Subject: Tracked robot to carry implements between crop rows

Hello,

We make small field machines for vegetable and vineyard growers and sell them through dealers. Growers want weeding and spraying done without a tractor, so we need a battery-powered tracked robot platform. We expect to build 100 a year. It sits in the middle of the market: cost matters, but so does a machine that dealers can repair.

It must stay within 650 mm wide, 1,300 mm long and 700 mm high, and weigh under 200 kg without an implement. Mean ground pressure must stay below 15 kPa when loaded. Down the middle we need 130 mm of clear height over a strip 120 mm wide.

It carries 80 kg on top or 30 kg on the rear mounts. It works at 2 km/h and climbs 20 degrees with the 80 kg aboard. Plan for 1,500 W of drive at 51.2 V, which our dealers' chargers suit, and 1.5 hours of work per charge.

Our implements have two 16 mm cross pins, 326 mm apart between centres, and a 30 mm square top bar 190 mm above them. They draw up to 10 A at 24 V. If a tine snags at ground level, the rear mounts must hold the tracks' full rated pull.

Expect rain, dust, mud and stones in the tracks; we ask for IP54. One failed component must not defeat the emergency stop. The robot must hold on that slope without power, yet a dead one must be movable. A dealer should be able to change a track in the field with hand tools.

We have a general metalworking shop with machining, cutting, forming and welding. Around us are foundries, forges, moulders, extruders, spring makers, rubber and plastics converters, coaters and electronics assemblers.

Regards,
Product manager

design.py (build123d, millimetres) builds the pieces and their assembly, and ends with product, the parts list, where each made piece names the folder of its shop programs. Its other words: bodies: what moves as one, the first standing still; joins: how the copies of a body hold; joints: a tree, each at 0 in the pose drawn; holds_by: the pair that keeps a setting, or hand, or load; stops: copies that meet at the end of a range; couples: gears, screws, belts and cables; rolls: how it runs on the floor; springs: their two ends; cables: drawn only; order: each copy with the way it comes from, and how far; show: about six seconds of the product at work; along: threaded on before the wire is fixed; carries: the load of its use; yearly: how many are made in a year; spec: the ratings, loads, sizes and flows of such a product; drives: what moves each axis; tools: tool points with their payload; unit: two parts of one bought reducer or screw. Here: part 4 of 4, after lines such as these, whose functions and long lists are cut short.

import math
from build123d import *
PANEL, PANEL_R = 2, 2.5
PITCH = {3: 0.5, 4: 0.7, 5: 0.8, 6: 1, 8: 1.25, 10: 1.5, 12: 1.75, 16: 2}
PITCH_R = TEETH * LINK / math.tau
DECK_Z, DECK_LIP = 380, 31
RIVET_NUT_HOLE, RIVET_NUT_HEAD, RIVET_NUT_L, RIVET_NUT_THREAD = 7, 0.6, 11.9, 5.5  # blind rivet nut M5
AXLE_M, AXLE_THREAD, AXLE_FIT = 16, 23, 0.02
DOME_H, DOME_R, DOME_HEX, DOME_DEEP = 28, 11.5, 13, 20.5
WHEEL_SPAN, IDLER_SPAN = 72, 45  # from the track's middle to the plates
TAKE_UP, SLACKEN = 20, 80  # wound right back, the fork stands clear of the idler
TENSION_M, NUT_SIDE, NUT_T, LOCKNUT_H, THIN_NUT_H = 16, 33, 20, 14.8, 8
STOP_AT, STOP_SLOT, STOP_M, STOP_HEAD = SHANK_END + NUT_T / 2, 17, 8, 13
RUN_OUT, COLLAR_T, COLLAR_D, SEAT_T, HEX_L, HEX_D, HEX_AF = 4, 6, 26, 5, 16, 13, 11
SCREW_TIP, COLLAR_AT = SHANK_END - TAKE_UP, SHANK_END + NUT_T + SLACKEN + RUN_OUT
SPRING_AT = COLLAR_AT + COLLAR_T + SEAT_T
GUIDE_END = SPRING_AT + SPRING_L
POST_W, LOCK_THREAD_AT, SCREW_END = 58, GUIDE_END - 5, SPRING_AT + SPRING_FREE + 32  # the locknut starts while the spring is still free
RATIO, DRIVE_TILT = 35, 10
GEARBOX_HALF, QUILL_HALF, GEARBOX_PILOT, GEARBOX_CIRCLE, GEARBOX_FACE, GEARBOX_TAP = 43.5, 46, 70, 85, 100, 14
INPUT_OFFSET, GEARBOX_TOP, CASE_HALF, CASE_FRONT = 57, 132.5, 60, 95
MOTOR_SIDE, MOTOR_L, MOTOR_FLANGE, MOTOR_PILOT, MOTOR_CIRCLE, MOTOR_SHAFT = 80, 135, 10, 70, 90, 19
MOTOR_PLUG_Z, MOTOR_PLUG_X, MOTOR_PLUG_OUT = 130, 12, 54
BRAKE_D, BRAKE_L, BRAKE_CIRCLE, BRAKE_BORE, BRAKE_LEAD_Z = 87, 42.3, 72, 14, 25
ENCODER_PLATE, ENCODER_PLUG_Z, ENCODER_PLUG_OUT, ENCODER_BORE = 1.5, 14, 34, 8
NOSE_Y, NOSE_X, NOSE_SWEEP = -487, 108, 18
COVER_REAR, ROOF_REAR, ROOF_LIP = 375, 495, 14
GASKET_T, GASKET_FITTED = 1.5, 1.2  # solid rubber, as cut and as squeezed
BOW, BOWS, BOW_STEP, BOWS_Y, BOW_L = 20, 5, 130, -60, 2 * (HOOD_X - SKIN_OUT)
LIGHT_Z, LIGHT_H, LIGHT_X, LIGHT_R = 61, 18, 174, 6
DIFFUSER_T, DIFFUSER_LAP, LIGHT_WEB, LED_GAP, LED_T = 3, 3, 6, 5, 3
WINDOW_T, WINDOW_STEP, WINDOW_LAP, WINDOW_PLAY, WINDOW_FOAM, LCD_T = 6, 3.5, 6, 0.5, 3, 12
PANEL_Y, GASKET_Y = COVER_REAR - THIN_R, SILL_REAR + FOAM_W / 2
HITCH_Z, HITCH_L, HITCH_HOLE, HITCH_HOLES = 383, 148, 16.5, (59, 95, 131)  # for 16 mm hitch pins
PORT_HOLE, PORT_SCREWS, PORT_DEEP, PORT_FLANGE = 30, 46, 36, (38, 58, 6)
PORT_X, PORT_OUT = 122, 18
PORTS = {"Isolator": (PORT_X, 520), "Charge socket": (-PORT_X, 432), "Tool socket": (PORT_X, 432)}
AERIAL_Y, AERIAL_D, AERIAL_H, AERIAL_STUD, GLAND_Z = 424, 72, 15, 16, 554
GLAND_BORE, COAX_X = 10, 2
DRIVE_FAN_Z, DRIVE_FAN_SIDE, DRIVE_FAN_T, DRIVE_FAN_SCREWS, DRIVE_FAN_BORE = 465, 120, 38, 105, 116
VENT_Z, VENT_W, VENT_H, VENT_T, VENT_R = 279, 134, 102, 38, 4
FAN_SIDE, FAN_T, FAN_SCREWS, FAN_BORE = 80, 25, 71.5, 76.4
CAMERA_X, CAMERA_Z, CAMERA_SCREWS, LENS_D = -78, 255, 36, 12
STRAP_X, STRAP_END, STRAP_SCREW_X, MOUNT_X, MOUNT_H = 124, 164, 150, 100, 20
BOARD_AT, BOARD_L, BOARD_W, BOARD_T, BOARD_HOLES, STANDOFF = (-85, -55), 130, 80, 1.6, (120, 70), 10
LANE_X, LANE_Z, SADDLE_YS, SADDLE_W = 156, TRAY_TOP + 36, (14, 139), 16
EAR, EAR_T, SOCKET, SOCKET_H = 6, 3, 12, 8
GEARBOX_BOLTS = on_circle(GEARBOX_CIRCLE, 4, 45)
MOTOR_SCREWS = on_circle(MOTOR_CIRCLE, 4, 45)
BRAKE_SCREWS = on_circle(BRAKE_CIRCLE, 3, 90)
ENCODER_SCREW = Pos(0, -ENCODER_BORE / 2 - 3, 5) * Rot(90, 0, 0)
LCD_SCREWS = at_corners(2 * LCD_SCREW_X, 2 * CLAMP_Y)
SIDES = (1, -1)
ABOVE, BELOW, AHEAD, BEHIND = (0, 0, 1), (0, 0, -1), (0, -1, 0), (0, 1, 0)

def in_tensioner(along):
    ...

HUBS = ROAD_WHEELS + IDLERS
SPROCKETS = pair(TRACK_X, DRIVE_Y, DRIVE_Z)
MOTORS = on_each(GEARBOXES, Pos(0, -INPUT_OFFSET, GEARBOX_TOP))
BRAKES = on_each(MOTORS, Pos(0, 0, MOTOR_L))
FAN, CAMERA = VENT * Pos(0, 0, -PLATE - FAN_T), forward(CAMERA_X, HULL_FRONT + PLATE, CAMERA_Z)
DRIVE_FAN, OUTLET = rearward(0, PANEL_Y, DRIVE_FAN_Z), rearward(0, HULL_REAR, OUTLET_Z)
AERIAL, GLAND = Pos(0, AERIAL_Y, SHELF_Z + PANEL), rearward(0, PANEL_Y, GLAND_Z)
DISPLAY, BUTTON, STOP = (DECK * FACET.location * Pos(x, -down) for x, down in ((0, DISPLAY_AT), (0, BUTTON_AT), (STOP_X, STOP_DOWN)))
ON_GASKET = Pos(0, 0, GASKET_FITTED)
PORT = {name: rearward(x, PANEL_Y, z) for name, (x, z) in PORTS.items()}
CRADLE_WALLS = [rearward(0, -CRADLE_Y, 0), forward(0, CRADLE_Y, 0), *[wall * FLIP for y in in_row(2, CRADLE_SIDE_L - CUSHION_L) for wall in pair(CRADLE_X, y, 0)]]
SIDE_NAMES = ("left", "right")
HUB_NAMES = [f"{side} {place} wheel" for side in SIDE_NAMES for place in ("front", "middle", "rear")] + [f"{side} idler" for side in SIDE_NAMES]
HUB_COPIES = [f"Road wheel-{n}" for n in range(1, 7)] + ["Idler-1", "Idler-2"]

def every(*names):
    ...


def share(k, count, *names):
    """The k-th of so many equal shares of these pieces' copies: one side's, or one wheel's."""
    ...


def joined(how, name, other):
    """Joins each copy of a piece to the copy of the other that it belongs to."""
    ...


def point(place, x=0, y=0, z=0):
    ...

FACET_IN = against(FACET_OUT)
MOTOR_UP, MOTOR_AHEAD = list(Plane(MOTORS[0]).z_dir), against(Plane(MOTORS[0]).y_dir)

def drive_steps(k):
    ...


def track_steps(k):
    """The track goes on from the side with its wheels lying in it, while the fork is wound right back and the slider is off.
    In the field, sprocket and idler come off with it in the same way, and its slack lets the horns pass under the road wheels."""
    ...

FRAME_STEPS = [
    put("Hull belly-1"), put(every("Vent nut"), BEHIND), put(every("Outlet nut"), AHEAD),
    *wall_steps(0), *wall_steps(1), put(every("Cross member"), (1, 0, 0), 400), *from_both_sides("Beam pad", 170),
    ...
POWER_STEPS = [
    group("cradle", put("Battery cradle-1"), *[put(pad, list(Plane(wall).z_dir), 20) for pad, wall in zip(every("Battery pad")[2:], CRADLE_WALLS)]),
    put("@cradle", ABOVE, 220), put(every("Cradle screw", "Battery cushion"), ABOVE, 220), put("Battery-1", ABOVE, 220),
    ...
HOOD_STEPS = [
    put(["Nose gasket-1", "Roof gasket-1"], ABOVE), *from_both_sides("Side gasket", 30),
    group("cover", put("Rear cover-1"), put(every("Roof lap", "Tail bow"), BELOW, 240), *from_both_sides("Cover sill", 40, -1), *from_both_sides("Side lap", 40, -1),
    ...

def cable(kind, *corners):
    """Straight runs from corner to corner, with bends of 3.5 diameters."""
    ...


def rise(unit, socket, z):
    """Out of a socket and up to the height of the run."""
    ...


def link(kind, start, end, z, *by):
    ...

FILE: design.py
def motor_cables(k):
    side, lane_z = SIDE_NAMES[k], LANE_Z - 7 + 5 * k
    encoder, brake = BRAKES[k] * Pos(0, -ENCODER_PLUG_OUT, BRAKE_L + ENCODER_PLUG_Z), BRAKES[k] * Pos(0, -BRAKE_D / 2, BRAKE_LEAD_Z)

    def from_driver(kind, socket, last_bend, end):
        return cable(kind, *rise("Motor driver", f"{side} {socket}", last_bend[2]), last_bend, end)

    return [*[from_driver(kind, socket, point(MOTORS[k], x, -MOTOR_PLUG_OUT, MOTOR_PLUG_Z + 40), point(MOTORS[k], x, -MOTOR_PLUG_OUT, MOTOR_PLUG_Z))
              for kind, socket, x in ((PHASES, "phases", MOTOR_PLUG_X), (SIGNAL, "Hall", -MOTOR_PLUG_X))],
            from_driver(SIGNAL, "encoder", point(encoder, y=-25), point(encoder)),
            cable(TWIN, *rise("Board", f"{side} brake", lane_z), (-LANE_X, -3, lane_z), (-LANE_X, 168 - 7 * k, lane_z), (-130, 192 + 7 * k, lane_z + 45),
                  point(brake, y=-50 + 7 * k), point(brake))]


def into_port(name, shift=0):
    x, z = PORTS[name]
    return [(x, PANEL_Y - PORT_DEEP - 57, z + shift), (x, PANEL_Y - PORT_DEEP + GASKET_FITTED, z + shift)]


def into_facet(place, deep, y=0, x=0):
    return [point(place, x, y, -deep - 16), point(place, x, y, -deep)]


PLUS, MINUS, PHASES, CHARGE = (7.5, "red"), (7.5, "black"), (9, "orange"), (7, "black")  # 10 mm2, 10 mm2, 3 x 4 mm2, 2 x 2.5 mm2
FEED, RETURN, RED, BLACK = (5, "red"), (5, "black"), (3, "red"), (3, "black")  # 6 mm2, 6 mm2, 1.5 mm2, 1.5 mm2
TWIN, SIGNAL, COAX = (4.5, "black"), (4.5, "grey"), (3, "black")  # a lead with several cores is one cable that ends in one plug

CABLES = [
    link(PLUS, ("Battery", "plus"), ("Main fuse", "in"), 492),
    cable(PLUS, *rise("Main fuse", "out", 513), *into_port("Isolator", -7)),
    cable(PLUS, *rise("Contactor", "in", 545), (PORT_X, 200, 545), *into_port("Isolator", 7)),
    link(PLUS, ("Contactor", "out"), ("Motor driver", "plus"), 522),
    link(MINUS, ("Battery", "minus"), ("Motor driver", "minus"), 550),
    link(FEED, ("Contactor", "in"), ("Fuse block", "in"), 520),
    link(RED, ("Fuse block", "precharge"), ("Precharge unit", "in"), 534),
    link(RED, ("Contactor", "out"), ("Precharge unit", "out"), 505),
    link(RED, ("Fuse block", "converter"), ("Converter 24 V", "in"), 528),
    link(BLACK, ("Motor driver", "minus"), ("Converter 24 V", "in"), 530),
    link(TWIN, ("Converter 24 V", "link"), ("Converter 12 V", "in"), 486),
    link(TWIN, ("Converter 24 V", "out"), ("Board", "supply"), 494),
    link(TWIN, ("Converter 12 V", "out"), ("Computer", "supply"), 500),
    link(TWIN, ("Safety relay", "coil"), ("Precharge unit", "relay"), 510),
    link(TWIN, ("Precharge unit", "coil"), ("Contactor", "coil"), 510),
    link(TWIN, ("Contactor", "mirror"), ("Safety relay", "mirror"), 516),
    link(SIGNAL, ("Safety relay", "torque off"), ("Motor driver", "torque off"), 503),
    link(FEED, ("Contactor", "out"), ("Tool converter", "in"), 541),
    link(RETURN, ("Motor driver", "minus"), ("Tool converter", "in"), 562),
    link(CHARGE, ("Tool converter", "out"), ("Tool relay", "in"), 502),
    link(TWIN, ("Board", "tool"), ("Tool relay", "coil"), 522),
    link(TWIN, ("Tool relay", "mirror"), ("Safety relay", "tool"), 516),
    link(SIGNAL, ("Safety relay", "board"), ("Board", "relay"), 503),
    link(SIGNAL, ("Safety relay", "stop"), ("Hood plug", "relay"), 503),
    link(SIGNAL, ("Board", "driver"), ("Motor driver", "data"), 491),
    link(SIGNAL, ("Board", "computer"), ("Computer", "data"), 495),
    link(SIGNAL, ("Board", "radio"), ("Radio receiver", "data"), 472),
    link(SIGNAL, ("Board", "battery"), ("Battery", "data"), 466, (-92, 30), (-92, 150)),
    link(SIGNAL, ("Board", "hood"), ("Hood plug", "board"), 510),
    link(SIGNAL, ("Computer", "display"), ("Hood plug", "screen"), 495),
    link(SIGNAL, ("Computer", "inertial"), ("Inertial sensor", "data"), 507),
    link(SIGNAL, ("Computer", "satellite"), ("Satellite receiver", "data"), 495),
    *motor_cables(0), *motor_cables(1),
    cable(CHARGE, *rise("Battery", "charge", PORTS["Charge socket"][1]), *into_port("Charge socket")),
    cable(CHARGE, *rise("Tool relay", "out", 490), (LANE_X, -280, 490), (LANE_X, -120, 490), (LANE_X, -50, LANE_Z), (LANE_X, 190, LANE_Z), *into_port("Tool socket")),
    *[cable(COAX, *rise(unit, "aerial", z), (-LANE_X, y, z), (-LANE_X, 160, z), (-120, 175, GLAND_Z), (x, 200, GLAND_Z), (x, AERIAL_Y, GLAND_Z), point(AERIAL, x, z=-AERIAL_STUD))
      for unit, x, y, z in (("Satellite receiver", COAX_X, -215, LANE_Z + 7), ("Radio receiver", -COAX_X, 100, LANE_Z + 3))],
    cable(TWIN, *rise("Board", "drive fan", 484), (-146, -20, 484), (-146, 170, 484), (-128, 352, 484), (-40, 352, DRIVE_FAN_Z),
          (-40, PANEL_Y, DRIVE_FAN_Z)),
    cable(TWIN, *rise("Board", "fan", 516), (-100, -285, 516), (-20, -345, 430), (0, -345, 350),
          point(FAN, y=350 - VENT_Z, z=2), point(FAN, y=FAN_SIDE / 2, z=2)),
    cable(SIGNAL, *rise("Computer", "camera", 523), (-112, -285, 523), (CAMERA_X, -345, 430), (CAMERA_X, -345, VENT_Z), point(CAMERA, z=-16)),
    cable(SIGNAL, *rise("Hood plug", "display", 555), (-60, -230, 555), (-60, -300, 555), (0, -340, 505), *into_facet(DISPLAY, WINDOW_T + LCD_T + 8 + SOCKET_H)),
    cable(SIGNAL, *rise("Hood plug", "stop", 548), (60, -200, 548), (165, -200, 548), (163, -290, 530), *into_facet(STOP * ON_GASKET, 46, -14, 5)),
    cable(SIGNAL, *rise("Hood plug", "button", 541), (-40, -240, 541), (-40, -300, 530), (0, -390, 440), *into_facet(BUTTON * ON_GASKET, 37)),
    cable(TWIN, *rise("Hood plug", "light", 534), (-10, -255, 534), (40, -320, 500), (60, -400, 410),
          (60, NOSE_Y + LED_GAP + 0.5, 410), (60, NOSE_Y + LED_GAP + 0.5, DECK_Z + LIGHT_Z + DIFFUSER_LAP)),
]


# ---------------------------------------------------------------- Product

STEEL, SHEET, STAINLESS, ALLOY, EPDM = "mild steel S235", "steel DC01", "stainless steel 303", "aluminium 6061-T6", "rubber EPDM"
STRONG_STEEL = "structural steel S355"
CHARCOAL, SCARLET, GREY, ZINC = "#262628 paint", "#bc1604 paint", "#333335 paint", "zinc steel"


def made(material, finish, *names, **more):
    return {name: {"folder": name.lower().replace(" ", "_"), "material": material, "finish": finish, **more} for name in names}


def standard(code, *names, **more):
    return {name: {"bought": code, **more} for name in names}


def bought(title, material, finish, grams, threads=(), **more):
    return {"bought": title, "material": material, "finish": finish, "grams": grams, "threads": list(threads), **more}


def thread(d, start, end, male=False, pitch=None):
    return {"male": male, "d": d, "pitch": pitch or PITCH[d], "from": start, "to": end}


def axial_thread(d, start, end, male=False, pitch=None):
    return thread(d, (0, 0, start), (0, 0, end), male, pitch)


def axle_threads(span):
    return [axial_thread(AXLE_M, side * (span + 3), side * (span + AXLE_THREAD), True) for side in SIDES]


GEARBOX = "helical-hypoid gearbox 35:1, size 50, hollow shaft 25, 130 N m, efficiency 0.9, input for an 80 mm servo motor"
MOTOR = "brushless motor 48 V 750 W, 3000 rpm, 2.4 N m, 80 mm frame, with Hall sensors"
BRAKE = "spring-applied brake 4 N m, 24 V, bore 14, 87 x 42.3, flange"
ENCODER = "hollow-shaft encoder 1024 lines, 5 V, bore 8"
MOUNT = "rubber buffer mount 25 x 20 M6, stud and tapped hole"
ISOLATOR = "battery isolator switch 100 A, 60 V, IP66"
AXIAL_FAN = "axial fan 80 x 80 x 25 with brushless motor, 24 V 6 W, 100 m3/h, 130 Pa, closed corners"
LARGE_FAN = "axial fan 120 x 120 x 38 with brushless motor, 24 V 12 W, 240 m3/h, 190 Pa, IP68, closed corners"
LOUVRE = "louvred filter for a 120 mm fan, IP54, with a washable mat under a snap-on cover"
STOP_BUTTON = "emergency stop button 22 mm, 30 mm head, twist release, 2 NC"
POWER_BUTTON = "panel push button 19 mm, momentary, flush, 2 poles, 5 A"
GEARBOX_THREADS = [thread(6, (x, y - INPUT_OFFSET, GEARBOX_TOP), (x, y - INPUT_OFFSET, GEARBOX_TOP - 14)) for x, y in MOTOR_SCREWS] + [
    thread(8, (side * GEARBOX_HALF, y, z), (side * (GEARBOX_HALF - GEARBOX_TAP), y, z)) for side in SIDES for y, z in GEARBOX_BOLTS]
BOTH = list(enumerate(SIDE_NAMES))
TURNS = 360 / PITCH[TENSION_M]  # degrees of the tension screw for each mm


def driving(left, right, seconds):
    return {"move": {"left sprocket": left, "right sprocket": right, "roll": math.radians(left + right) / 2 * PITCH_R}, "seconds": seconds}


product = {
    "name": "Tracked agricultural robot platform",
    "yearly": 100,
    "pieces": {
        **made(STEEL, CHARCOAL, "Hull belly", "Hull wall", "Deck", "Cross member", "Member cap", "Beam pad", "Upright", "Rear tie", "Rear panel",
               "Upper bracket", "Hitch tube", "Hitch peg", "Side plate", "Inner beam", "Bridge", "Central bracket", "Guide tube", "Guide post",
               "Spring plate", "Fork shank", "Rear stay", "Aerial shelf"),
        **made(STRONG_STEEL, CHARCOAL, "Idler fork"),
        **made(STRONG_STEEL, "black paint", "Bumper tube"),
        **made(STEEL, CHARCOAL, "Shank nut", threads=[axial_thread(TENSION_M, 0, NUT_T)]),
        **made(STEEL, "black paint", "Bumper lug", "Bumper plate"),
        **made(STEEL, ZINC, "Battery strap", "Spring seat"),
        **made(SHEET, SCARLET, "Hood", "Nose band", "Hood sill", "Light carrier"),
        **made(STEEL, SCARLET, "Roof bow", "Roof boss"),
        **made(STEEL, GREY, "Tail bow"),
        **made(SHEET, GREY, "Rear cover", "Cover sill", "Roof lap", "Side lap"),
        **made(SHEET, ZINC, "Display clamp"),
        **made("aluminium A356", "aluminium", "Road wheel", "Idler"),
        **made(ALLOY, GREY, "Vent block"),
        **made(ALLOY, "aluminium", "Sprocket drum", "Sprocket ring"),
        **made(ALLOY, "black anodised aluminium", "Bearing housing"),
        **made("aluminium 5052-H32", "aluminium", "Electronics tray", "Battery cradle", "Fan guard"),
        **made("aluminium 5052-H32", CHARCOAL, "Outlet guard"),
        **made("steel C45", ZINC, "Sprocket hub"),
        **made("steel C45", ZINC, "Wheel axle", threads=axle_threads(WHEEL_SPAN)),
        **made("steel C45", ZINC, "Idler axle", threads=axle_threads(IDLER_SPAN)),
        **made("steel C45", "black zinc steel", "Tension screw", threads=[
            axial_thread(TENSION_M, SCREW_TIP - COLLAR_AT, -RUN_OUT, True),
            axial_thread(TENSION_M, LOCK_THREAD_AT - COLLAR_AT, SCREW_END - HEX_L - COLLAR_AT, True)]),
        **made("alloy steel 42CrMo4", ZINC, "Drive shaft"),
        **made("wear steel 450 HB", CHARCOAL, "Sprocket"),
        **made(STAINLESS, "stainless steel", "Bearing spacer"),
        **made("stainless steel 420", "stainless steel", "Wheel sleeve", "Idler sleeve"),
        **made("spring steel", "blackened steel", "Recoil spring"),
        **made("HDPE", "black plastic", "Track slider"),
        **made("acetal (POM)", "black plastic", "Guide bush", "Shank glide"),
        **made("PC", "#333335 plastic", "Radome"),
        **made("PC", "#050505 plastic", "Display window"),
        **made("acrylic", "white plastic", "Light diffuser"),
        **made(EPDM, "black rubber", "Battery cushion", "Socket gasket", "Stop gasket", "Button gasket"),
        **made("foam", "black foam", "Battery pad", "Nose gasket", "Roof gasket", "Side gasket", "Seam gasket", "Display gasket"),  # closed-cell EPDM
        **made("foam", "black foam", "Air filter", "Outlet filter"),  # open-cell polyurethane
        **made("FR4", "green", "Controller board"),
        **made(STRONG_STEEL, CHARCOAL, "Drive plate"),
        "Track": bought("endless rubber track 150 x 60 x 37 with steel cords and cores", "rubber NR", "#303030 rubber", 13000),
        "Gearbox housing": bought(GEARBOX, "aluminium A380", "grey paint", 2000, GEARBOX_THREADS),
        "Gearbox output": bought(GEARBOX, "case-hardening steel 16MnCr5", "steel", 1400),
        "Gearbox input": bought(GEARBOX, "case-hardening steel 16MnCr5", "steel", 800),
        "Motor stator": bought(MOTOR, "aluminium", "black paint", 2100, [thread(4, (x, y, MOTOR_L), (x, y, MOTOR_L - 10)) for x, y in BRAKE_SCREWS]),
        "Motor rotor": bought(MOTOR, "steel", "steel", 1000),
        "Brake body": bought(BRAKE, STEEL, ZINC, 876),
        "Brake armature": bought(BRAKE, STEEL, "blackened steel", 207),
        "Brake disc": bought(BRAKE, "steel hub, aluminium disc with linings", "black", 80),
        "Encoder body": bought(ENCODER, "aluminium", "black paint", 80),
        "Encoder disc": bought(ENCODER, "aluminium", "aluminium", 10, [thread(3, point(ENCODER_SCREW), point(ENCODER_SCREW, z=-3))]),
        "Drive pin": bought("clevis pin ISO2341 B 10 x 50, 3.2 mm cross hole, zinc-plated", "free-cutting steel", ZINC, 38),
        "Pin clip": bought("R-clip 2.5 mm, for 9 to 13 mm pin, DIN11024, zinc-plated", "spring steel", ZINC, 4, flexible=True),
        "Key": bought("parallel key DIN6885 A 8 x 7 x 50, steel C45", "steel C45", "bright steel", 21),
        "Circlip": bought("bore circlip DIN 472 52 x 2, groove 55 x 2.15", "spring steel", "blackened spring steel", 8.5, flexible=True),
        "Shaft circlip": bought("shaft circlip DIN 471 25 x 1.2, groove 23.9 x 1.3, stainless", "stainless spring steel", "stainless steel", 1.9, flexible=True),
        "Wheel seal": bought("rotary shaft seal 30 x 52 x 7, type AS, nbr", "rubber", "black rubber", 20),
        "Shaft seal": bought("rotary shaft seal 30 x 47 x 7, type AS, nbr", "rubber", "black rubber", 16),
        "Tube plug": bought("tube end plug or cap, plug for tube dia. 25 x 1-2.5", "polyethylene", "black plastic", 3),
        "Mount stud": bought(MOUNT, ZINC, ZINC, 11, [axial_thread(6, 0, -18, True)]),
        "Mount rubber": bought(MOUNT, "rubber, 55 shore a", "black rubber", 9),
        "Mount top": bought(MOUNT, ZINC, ZINC, 8, [axial_thread(6, MOUNT_H, MOUNT_H - 6)]),
        "Battery": bought("LiFePO4 battery pack 51.2 V 50 Ah with BMS protection, thermistors and a fused charge port that a pilot contact switches on", "cells in a steel case", "#2a4a80 paint", 24000),
        "Motor driver": bought("dual brushless motor driver 48 V, 2 x 40 A, CAN, with safe torque off, current and temperature sensing", "aluminium", "aluminium", 900),
        "Main fuse": bought("fuse 80 A 58 V in a covered holder", "PA6", "black plastic", 90),
        "Contactor": bought("DC contactor 100 A with mirror contact, coil 24 V", "PA6", "white plastic", 300),
        "Precharge unit": bought("precharge unit 48 V: 100 ohm, its own 24 V relay and a delayed coil output", "aluminium", "gold", 70),
        "Fuse block": bought("covered fuse block 58 V with blade fuses 10 A and 2 A", "PA6", "black plastic", 45),
        "Converter 24 V": bought("DC-DC converter 48 V to 24 V, 10 A, fused", "aluminium", "aluminium", 300),
        "Converter 12 V": bought("DC-DC converter 48 V to 12 V, 5 A, fused", "aluminium", "aluminium", 180),
        "Tool converter": bought("DC-DC converter 48 V to 24 V, 10 A, with input fuse and current limit", "aluminium", "aluminium", 300),
        "Tool relay": bought("relay module 16 A 30 V DC with force-guided contacts, coil 24 V", "PA6", "grey plastic", 60),
        "Safety relay": bought("two-channel safety relay 24 V with monitored manual reset and feedback loop", "PA6", "yellow plastic", 170),
        "Computer": bought("fanless navigation computer 12 V 15 W with CAN", "aluminium", "black paint", 450),
        "Inertial sensor": bought("inertial measurement unit, USB 5 V", "aluminium", "orange paint", 40),
        "Radio receiver": bought("radio control receiver 2.4 GHz, 5 V", "ABS", "black plastic", 25),
        "Satellite receiver": bought("RTK GNSS receiver, USB 5 V", "aluminium", "blue paint", 70),
        "Hood plug": bought("keyed multipole connector, 32 ways, with its base", "PA6", "grey plastic", 80),
        "Cable saddle": bought("self-adhesive cable saddle 16 x 16, 50 high", "PA6", "white plastic", 3),
        "Isolator body": bought(ISOLATOR, "PA6", "black plastic", 110),
        "Isolator knob": bought(ISOLATOR, "PA6", "red plastic", 12),
        "Charge socket": bought("sealed keyed flange socket, shell 28, 2 poles and pilot, 25 A, IP67", "PA6", "black plastic", 50),
        "Tool socket": bought("sealed keyed flange socket, shell 20, 2 poles, 10 A, IP67", "PA6", "blue plastic", 50),
        "Socket cap": bought("push-on sealing cap for a 34 mm socket", "rubber EPDM", "black rubber", 5),
        "Gland insert": bought("sealing insert for an M16 cable gland, 2 x 3 mm", "rubber NBR", "black rubber", 1),
        "Aerial": bought("combined GNSS and 2.4 GHz puck aerial, M16 stud", "ASA", "black plastic", 130, [axial_thread(16, 0, -16, True)]),
        "Camera": bought("sealed USB camera module 5 V with 12 mm barrel and flush window, 120 degrees, IP67", "aluminium", "black paint", 32),
        "Fan frame": bought(AXIAL_FAN, "pbt, glass-filled", "black plastic", 44),
        "Fan rotor": bought(AXIAL_FAN, "pbt, glass-filled", "dark grey plastic", 30),
        "Drive fan frame": bought(LARGE_FAN, "pbt, glass-filled", "black plastic", 200),
        "Drive fan rotor": bought(LARGE_FAN, "pbt, glass-filled", "dark grey plastic", 110),
        "Drive louvre": bought(LOUVRE, "ASA", "black plastic", 70),
        "Drive filter": bought(LOUVRE, "foam", "black foam", 4),
        "Display": bought("9 inch LCD module 12 V 5 W", "glass and steel", "black", 450, [thread(3, (x, y, -LCD_T), (x, y, -LCD_T / 2)) for x, y in LCD_SCREWS]),
        "LED strip": bought("silicone LED light strip 24 V 4 W, white", "silicone", "white", 20),
        "Stop button body": bought(STOP_BUTTON, "pa6", "#701008 plastic", 14, [axial_thread(22, -13, -0.5, True, 1.5)]),
        "Stop button head": bought(STOP_BUTTON, "pa6", "#8c0c08 plastic", 9),
        "Stop button nut": bought(STOP_BUTTON, "pa6", "grey plastic", 4, [axial_thread(22, -PANEL - 6, -PANEL, False, 1.5)]),
        "Stop button contacts": bought(STOP_BUTTON, "pa6", "grey plastic", 28),
        "Power button body": bought(POWER_BUTTON, "stainless steel 304", "stainless steel", 22, [axial_thread(19, 0, -16, True, 1)]),
        "Power button cap": bought(POWER_BUTTON, "stainless steel 304", "stainless steel", 4),
        "Power button nut": bought(POWER_BUTTON, "nickel brass", "nickel", 4, [axial_thread(19, -PANEL, -PANEL - 3, False, 1)]),
        "Weld stud": bought("weld stud M4 x 10, ISO 13918 PT, steel 4.8, copper plated", STEEL, "copper plated steel", 1, [axial_thread(4, 2, 10, True)]),
        "Clamp nut": bought("serrated flange nut M4, class 8, zinc plated", "steel, class 8", ZINC, 1.5, [axial_thread(4, 0, 4.6)]),
        "Axle nut": bought("domed cap nut M16, 28 high, chrome plated", "steel, class 6", "chrome", 54, [axial_thread(AXLE_M, 0, DOME_DEEP)]),
        "Rivet nut": bought("blind rivet nut M5, reduced head, sheet 0.5-3, steel", ZINC, ZINC, 1.6, [axial_thread(5, RIVET_NUT_THREAD - RIVET_NUT_L, -RIVET_NUT_L)]),
        "Standoff": bought("hexagon standoff M3 x 10, female-female, 5.5 across flats, brass", "brass", "brass", 1.8, [axial_thread(3, 0, STANDOFF)]),
        "Stop washer": bought("spring lock washer M8, DIN 7980, square section, 8.1 x 12.7 x 2", ZINC, ZINC, 1),
        **standard("BEARING 6204", "Bearing inner ring", "Bearing outer ring"),
        **standard("BEARING 6205", "Shaft bearing inner ring", "Shaft bearing outer ring"),
        **standard("GLAND M16", "Gland"),
        **standard("ISO4035 M16x1.5", "Gland nut"),
        **standard("ISO4032 M16", "Tension locknut", finish="black zinc steel"),
        **standard("ISO4035 M16", "Aerial nut", "Jam nut", finish="black zinc steel"),
        **standard("ORING 98x2", "O-ring"),
        **standard("ISO7040 M12", "Beam nut"),
        **standard("ISO7040 M8", "Sprocket nut"),
        **standard("CLINCH M6", "Sill nut", "Deck nut", "Mount nut"),
        **standard("CLINCH M4", "Tray nut", "Panel nut", "Vent nut", "Outlet nut", "Drive fan nut"),
        **standard("ISO4017 M12x35", "Beam bolt"),
        **standard("ISO4762 M8x25", "Flange screw"),
        **standard("ISO4762 M10x16", "Bumper screw", finish="black zinc steel"),
        **standard("ISO4762 M8x80", "Sprocket bolt"),
        **standard("ISO4762 M8x12", "Bracket screw", finish="black zinc steel"),
        **standard("ISO4762 M6x20", "Motor screw"),
        **standard("ISO4762 M6x12", "Strap screw"),
        **standard("ISO4762 M6x8", "Tray screw"),
        **standard("ISO4762 M8x10", "Stop screw", finish="black zinc steel"),
        **standard("ISO4762 M4x40", "Vent screw", finish="black zinc steel"),
        **standard("ISO4762 M4x8", "Outlet screw", finish="black zinc steel"),
        **standard("ISO4762 M4x6", "Bush screw", finish="black zinc steel"),
        **standard("ISO4762 M4x50", "Brake screw", "Drive fan screw", finish="black zinc steel"),
        **standard("ISO4762 M4x10", "Unit screw", "Panel screw"),
        **standard("ISO4762 M3x30", "Fan screw"),
        **standard("ISO4762 M3x6", "Camera screw", "Board screw", "Display screw"),
        **standard("ISO4026 M3x3", "Encoder screw"),  # comes with the encoder
        **standard("ISO7380 M8x16", "Side plate screw", finish="black zinc steel"),
        **standard("ISO7380 M6x10", "Sill screw", finish="black zinc steel"),
        **standard("ISO7380 M6x20", "Slider screw", finish="black zinc steel"),
        **standard("ISO7380 M5x16", "Cradle screw"),
    },
    "bodies": {
        "frame": ["Hull belly-1"],
        **{name: [HUB_COPIES[n], *share(n, 8, "Bearing outer ring", "Wheel seal")] for n, name in enumerate(HUB_NAMES)},
        **{f"{side} sprocket": share(k, 2, "Sprocket", "Sprocket hub", "Sprocket ring", "Sprocket drum", "Sprocket bolt", "Sprocket nut", "Drive shaft", "Key",
                                     "Drive pin", "Pin clip", "Shaft circlip", "Shaft bearing inner ring", "Gearbox output") for k, side in BOTH},
        **{f"{side} rotor": share(k, 2, "Motor rotor", "Gearbox input", "Brake disc", "Encoder disc", "Encoder screw") for k, side in BOTH},
        **{f"{side} fork": share(k, 2, "Idler fork", "Fork shank", "Shank nut", "Shank glide", "Stop washer", "Stop screw", "Idler axle", "Idler sleeve")
           + share(6 + k, 8, "Bearing inner ring", "Bearing spacer", "Axle nut") for k, side in BOTH},
        **{f"{side} tension screw": share(k, 2, "Tension screw", "Spring seat", "Tension locknut", "Jam nut") for k, side in BOTH},
        "fan": ["Fan rotor-1"],
        "drive fan": ["Drive fan rotor-1"],
        "isolator": ["Isolator knob-1"],
        "stop button": ["Stop button head-1"],
        "power button": ["Power button cap-1"],
    },
    "joins": [
        # MIG welds on the frame, the forks and the bumper
        *[join for name, other in (
            ("Hull wall", "Hull belly"), ("Hull wall", "Deck"), ("Deck", "Hull belly"), ("Beam pad", "Hull wall"), ("Upright", "Deck"), ("Upright", "Rear tie"),
            ("Upright", "Rear panel"), ("Rear panel", "Deck"), ("Rear panel", "Rear tie"), ("Upper bracket", "Upright"), ("Hitch tube", "Upright"),
            ("Rear stay", "Deck"), ("Rear stay", "Rear tie"), ("Aerial shelf", "Rear tie"), ("Drive plate", "Hull wall"), ("Drive plate", "Hull belly"),
            ("Hitch peg", "Hitch tube"), ("Guide post", "Bridge"), ("Spring plate", "Bridge"), ("Guide tube", "Guide post"), ("Guide tube", "Spring plate"),
            ("Fork shank", "Idler fork"), ("Shank nut", "Fork shank"), ("Bumper lug", "Bumper plate"), ("Bumper lug", "Bumper tube")) for join in joined("weld", name, other)],
        *[[member, other, "weld"] for member in every("Cross member") for other in every("Hull wall", "Bridge")],
        *[[cap, f"Cross member-{n % 2 + 1}", "weld"] for n, cap in enumerate(every("Member cap"))],
        # TIG, spot and stud welds on the hood and the cover
        *[[copy, "Hood-1", "weld"] for copy in every("Nose band", "Light carrier", "Hood sill", "Roof bow", "Roof boss", "Weld stud")],
        *[[copy, "Rear cover-1", "weld"] for copy in every("Cover sill", "Roof lap", "Side lap", "Tail bow")],
        *[[boss, f"Roof bow-{BOWS if n % 2 else 1}", "weld"] for n, boss in enumerate(every("Roof boss"))],
        *[[copy, hub, "press"] for n, hub in enumerate(HUB_COPIES) for copy in share(n, 8, "Bearing outer ring", "Wheel seal")],
        *[join for name, other in (("Shaft seal", "Bearing housing"), ("Shaft bearing inner ring", "Drive shaft"), ("Vent nut", "Hull belly"),
                                   ("Outlet nut", "Hull belly"), ("Drive fan nut", "Rear panel"), ("Tube plug", "Bumper tube"), ("Sill nut", "Deck"), ("Deck nut", "Deck"),
                                   ("Mount nut", "Battery strap"), ("Tray nut", "Electronics tray"), ("Panel nut", "Rear panel")) for join in joined("press", name, other)],
        *[join for name, other in (("Light diffuser", "Nose band"), ("LED strip", "Light carrier"), ("Nose gasket", "Deck"),
                                   ("Side gasket", "Upright"), ("Seam gasket", "Side lap"), ("Display gasket", "Hood"), ("Battery cushion", "Battery cradle"),
                                   ("Radome", "Rear cover"), ("Cable saddle", "Electronics tray")) for join in joined("glue", name, other)],
        *[[pad, host, "glue"] for pad, host in zip(every("Battery pad"), every("Battery strap") + ["Battery cradle-1"] * len(CRADLE_WALLS))],
        ["Roof gasket-1", "Rear tie-1", "glue"], ["Roof gasket-2", "Roof lap-1", "glue"],
        ["Socket cap-1", "Charge socket-1", "press"], ["Socket cap-2", "Tool socket-1", "press"], ["Gland insert-1", "Gland-1", "press"],
        *joined("snap", "Pin clip", "Drive pin"),
        *[[nut, f"Cross member-{n % 2 + 1}", "crimp"] for n, nut in enumerate(every("Rivet nut"))],  # set with a pulling tool
    ],

    "joints": [
        *[joint for k, side in BOTH for joint in (
            {"name": f"{side} sprocket", "type": "hinge", "on": "frame", "moves": f"{side} sprocket", "at": point(SPROCKETS[k]), "axis": [1, 0, 0]},
            {"name": f"{side} rotor", "type": "hinge", "on": "frame", "moves": f"{side} rotor", "at": point(MOTORS[k]), "axis": MOTOR_UP},
            # A caught stone also pushes screw and fork back together, by 20 mm at most, against the spring; only the turn is listed
            {"name": f"{side} tension screw", "type": "hinge", "on": "frame", "moves": f"{side} tension screw", "at": point(in_tensioner(GUIDE_END)[k]), "axis": BEHIND,
             "range": [-SLACKEN * TURNS, TAKE_UP * TURNS], "holds_by": share(k, 2, "Recoil spring", "Spring seat")},
            {"name": f"{side} tension slide", "type": "slide", "on": "frame", "moves": f"{side} fork", "at": point(in_tensioner(STOP_AT)[k]), "axis": BEHIND,
             "range": [-TAKE_UP, SLACKEN]})],
        *[{"name": name, "type": "hinge", "on": name.replace("idler", "fork") if "idler" in name else "frame", "moves": name, "at": point(place), "axis": [1, 0, 0]}
          for name, place in zip(HUB_NAMES, HUBS)],
        {"name": "fan", "type": "hinge", "on": "frame", "moves": "fan", "at": point(FAN), "axis": AHEAD},
        {"name": "drive fan", "type": "hinge", "on": "frame", "moves": "drive fan", "at": point(DRIVE_FAN), "axis": BEHIND},
        {"name": "isolator", "type": "hinge", "on": "frame", "moves": "isolator", "at": point(PORT["Isolator"]), "axis": BEHIND, "range": [0, 90],
         "holds_by": ["Isolator body-1", "Isolator knob-1"]},
        {"name": "stop button", "type": "slide", "on": "frame", "moves": "stop button", "at": point(STOP), "axis": FACET_IN, "range": [0, 5],
         "holds_by": ["Stop button body-1", "Stop button head-1"]},  # a twist lets it go; only the stroke is listed
        {"name": "power button", "type": "slide", "on": "frame", "moves": "power button", "at": point(BUTTON), "axis": FACET_IN, "range": [0, 2.5],
         "holds_by": ["Power button body-1", "Power button cap-1"]},  # it keeps no setting: its own spring pushes it out again
    ],
    "stops": [{"joint": f"{side} tension slide", "at": end, "between": share(k, 2, *pieces)}
              for k, side in BOTH for end, pieces in ((-TAKE_UP, ("Stop screw", "Guide tube")), (SLACKEN, ("Idler fork", "Guide bush")))],
    "couples": [couple for k, side in BOTH for couple in (
        {"follows": f"{side} rotor", "drive": f"{side} sprocket", "ratio": RATIO, "between": share(k, 2, "Gearbox input", "Gearbox output"), "unit": True},
        {"follows": f"{side} tension slide", "drive": f"{side} tension screw", "ratio": -1 / TURNS, "between": share(k, 2, "Shank nut", "Tension screw")},
        *[{"follows": name, "drive": f"{side} sprocket", "between": [copy, f"Sprocket drum-{2 * k + 1}"], "belt": f"Track-{k + 1}"}
          for name, copy in zip(HUB_NAMES, HUB_COPIES) if name.startswith(side)])],
    "springs": [{"copy": f"Recoil spring-{k + 1}", "from": ["frame", point(in_tensioner(GUIDE_END)[k])],
                 "to": [f"{side} tension screw", point(in_tensioner(SPRING_AT)[k])]} for k, side in BOTH],
    "rolls": {"along": AHEAD, "wheels": []},
    # Rated: 2.4 N m x 35 x 0.9. Peak: the driver is limited to 30 A, or 3.6 N m, which the 4 N m brake holds.
    # The computer lowers that limit with the slope that the inertial sensor reads, and stops the tracks if the nose lifts.
    "drives": [*[{"joint": f"{side} sprocket", "by": share(k, 2, "Motor stator", "Motor rotor"), "rated": 75, "peak": 110, "speed": 514, "brake": True} for k, side in BOTH],
               {"joint": "fan", "by": ["Fan frame-1", "Fan rotor-1"], "rated": 0.005, "peak": 0.007, "speed": 33000},
               {"joint": "drive fan", "by": ["Drive fan frame-1", "Drive fan rotor-1"], "rated": 0.015, "peak": 0.02, "speed": 22000}],
    "tools": [{"on": "Hitch tube-1", "at": [0, COVER_REAR + HITCH_HOLES[-1], HITCH_Z], "payload_kg": 30}],  # both hitch tubes share it
    "carries": [{"on": ["Hood-1"], "newtons": 785}, {"on": every("Hitch tube"), "newtons": 295}],
    # 51.2 V, 80 A: battery plus > main fuse > isolator > contactor > motor driver > battery minus, in 10 mm2.
    # Behind the isolator, the fuse block feeds the controls' two converters through 10 A, and through 2 A the precharge unit, which lies across the contactor.
    # Motors, 20 A rated and 30 A peak each: one channel of the driver, in 3 x 4 mm2; Hall sensors and encoders: the driver's inputs, in shielded cable.
    # 24 V, 3 A of 10: first converter > controller board, which switches both brakes (0.83 A each), both fans (0.75 A), the light and the tool relay.
    # 12 V, 5 A: second converter > computer > display by the hood plug; camera, inertial sensor and satellite receiver hang on its USB ports.
    # 5 V, 1 A: regulator on the controller board > microcontroller, CAN (driver, computer, battery) and radio receiver.
    # Implement, 24 V, 10 A: the contactor's switched side > tool converter > tool relay > tool socket, in 2 x 2.5 mm2.
    # Stop: both contacts of the button > hood plug > safety relay. Its first channel feeds the precharge unit, which charges the driver and then closes the contactor.
    # Its second feeds the driver's safe-torque-off input and the 24 V of brakes and tool relay. Either channel alone takes the power from tracks and implement.
    # The mirror contacts of contactor and tool relay lie in its feedback loop, so that it does not reset if one has welded.
    # Reset: the power button's second pole > hood plug > safety relay. The board can only drop that relay (watchdog, radio loss, tilt), not reset it.
    # Charging, 20 A: charge socket > the battery's own fused port, in 2 x 2.5 mm2 and a pilot core; the port is dead until the charger's plug closes the pilot.
    # Heat at rated power: 80 W of electronics in 35 m3/h from the front fan, 7 K; with the drives 550 W in 120 m3/h from both, 14 K at the outlet.
    "cables": CABLES,
    "order": [*FRAME_STEPS, *drive_steps(0), *drive_steps(1), *track_steps(0), *track_steps(1), *POWER_STEPS, *HOOD_STEPS],
    "show": [{"move": {"power button": 2.5}, "seconds": 0.3}, {"move": {"power button": 0, "fan": 720, "drive fan": 720}, "light": True, "seconds": 0.4},
             driving(540, 540, 2.2), driving(360, 720, 1.2), driving(0, 360, 1.6), {"move": {"stop button": 5}, "seconds": 0.3}],
    # The loads are those of a tine at ground level at the rated pull of 1960 N, on each side of the rear frame.
    "spec": {"grams": 150000, "size": [562, 1133, 615], "volts": 51.2, "watts": 1500, "ip": 54, "run_hours": 1.5,
             "loads": [{"on": "Hitch tube-1", "newtons": 2950, "way": BEHIND}, {"on": "Upper bracket-1", "newtons": 1970, "way": AHEAD}]},
}
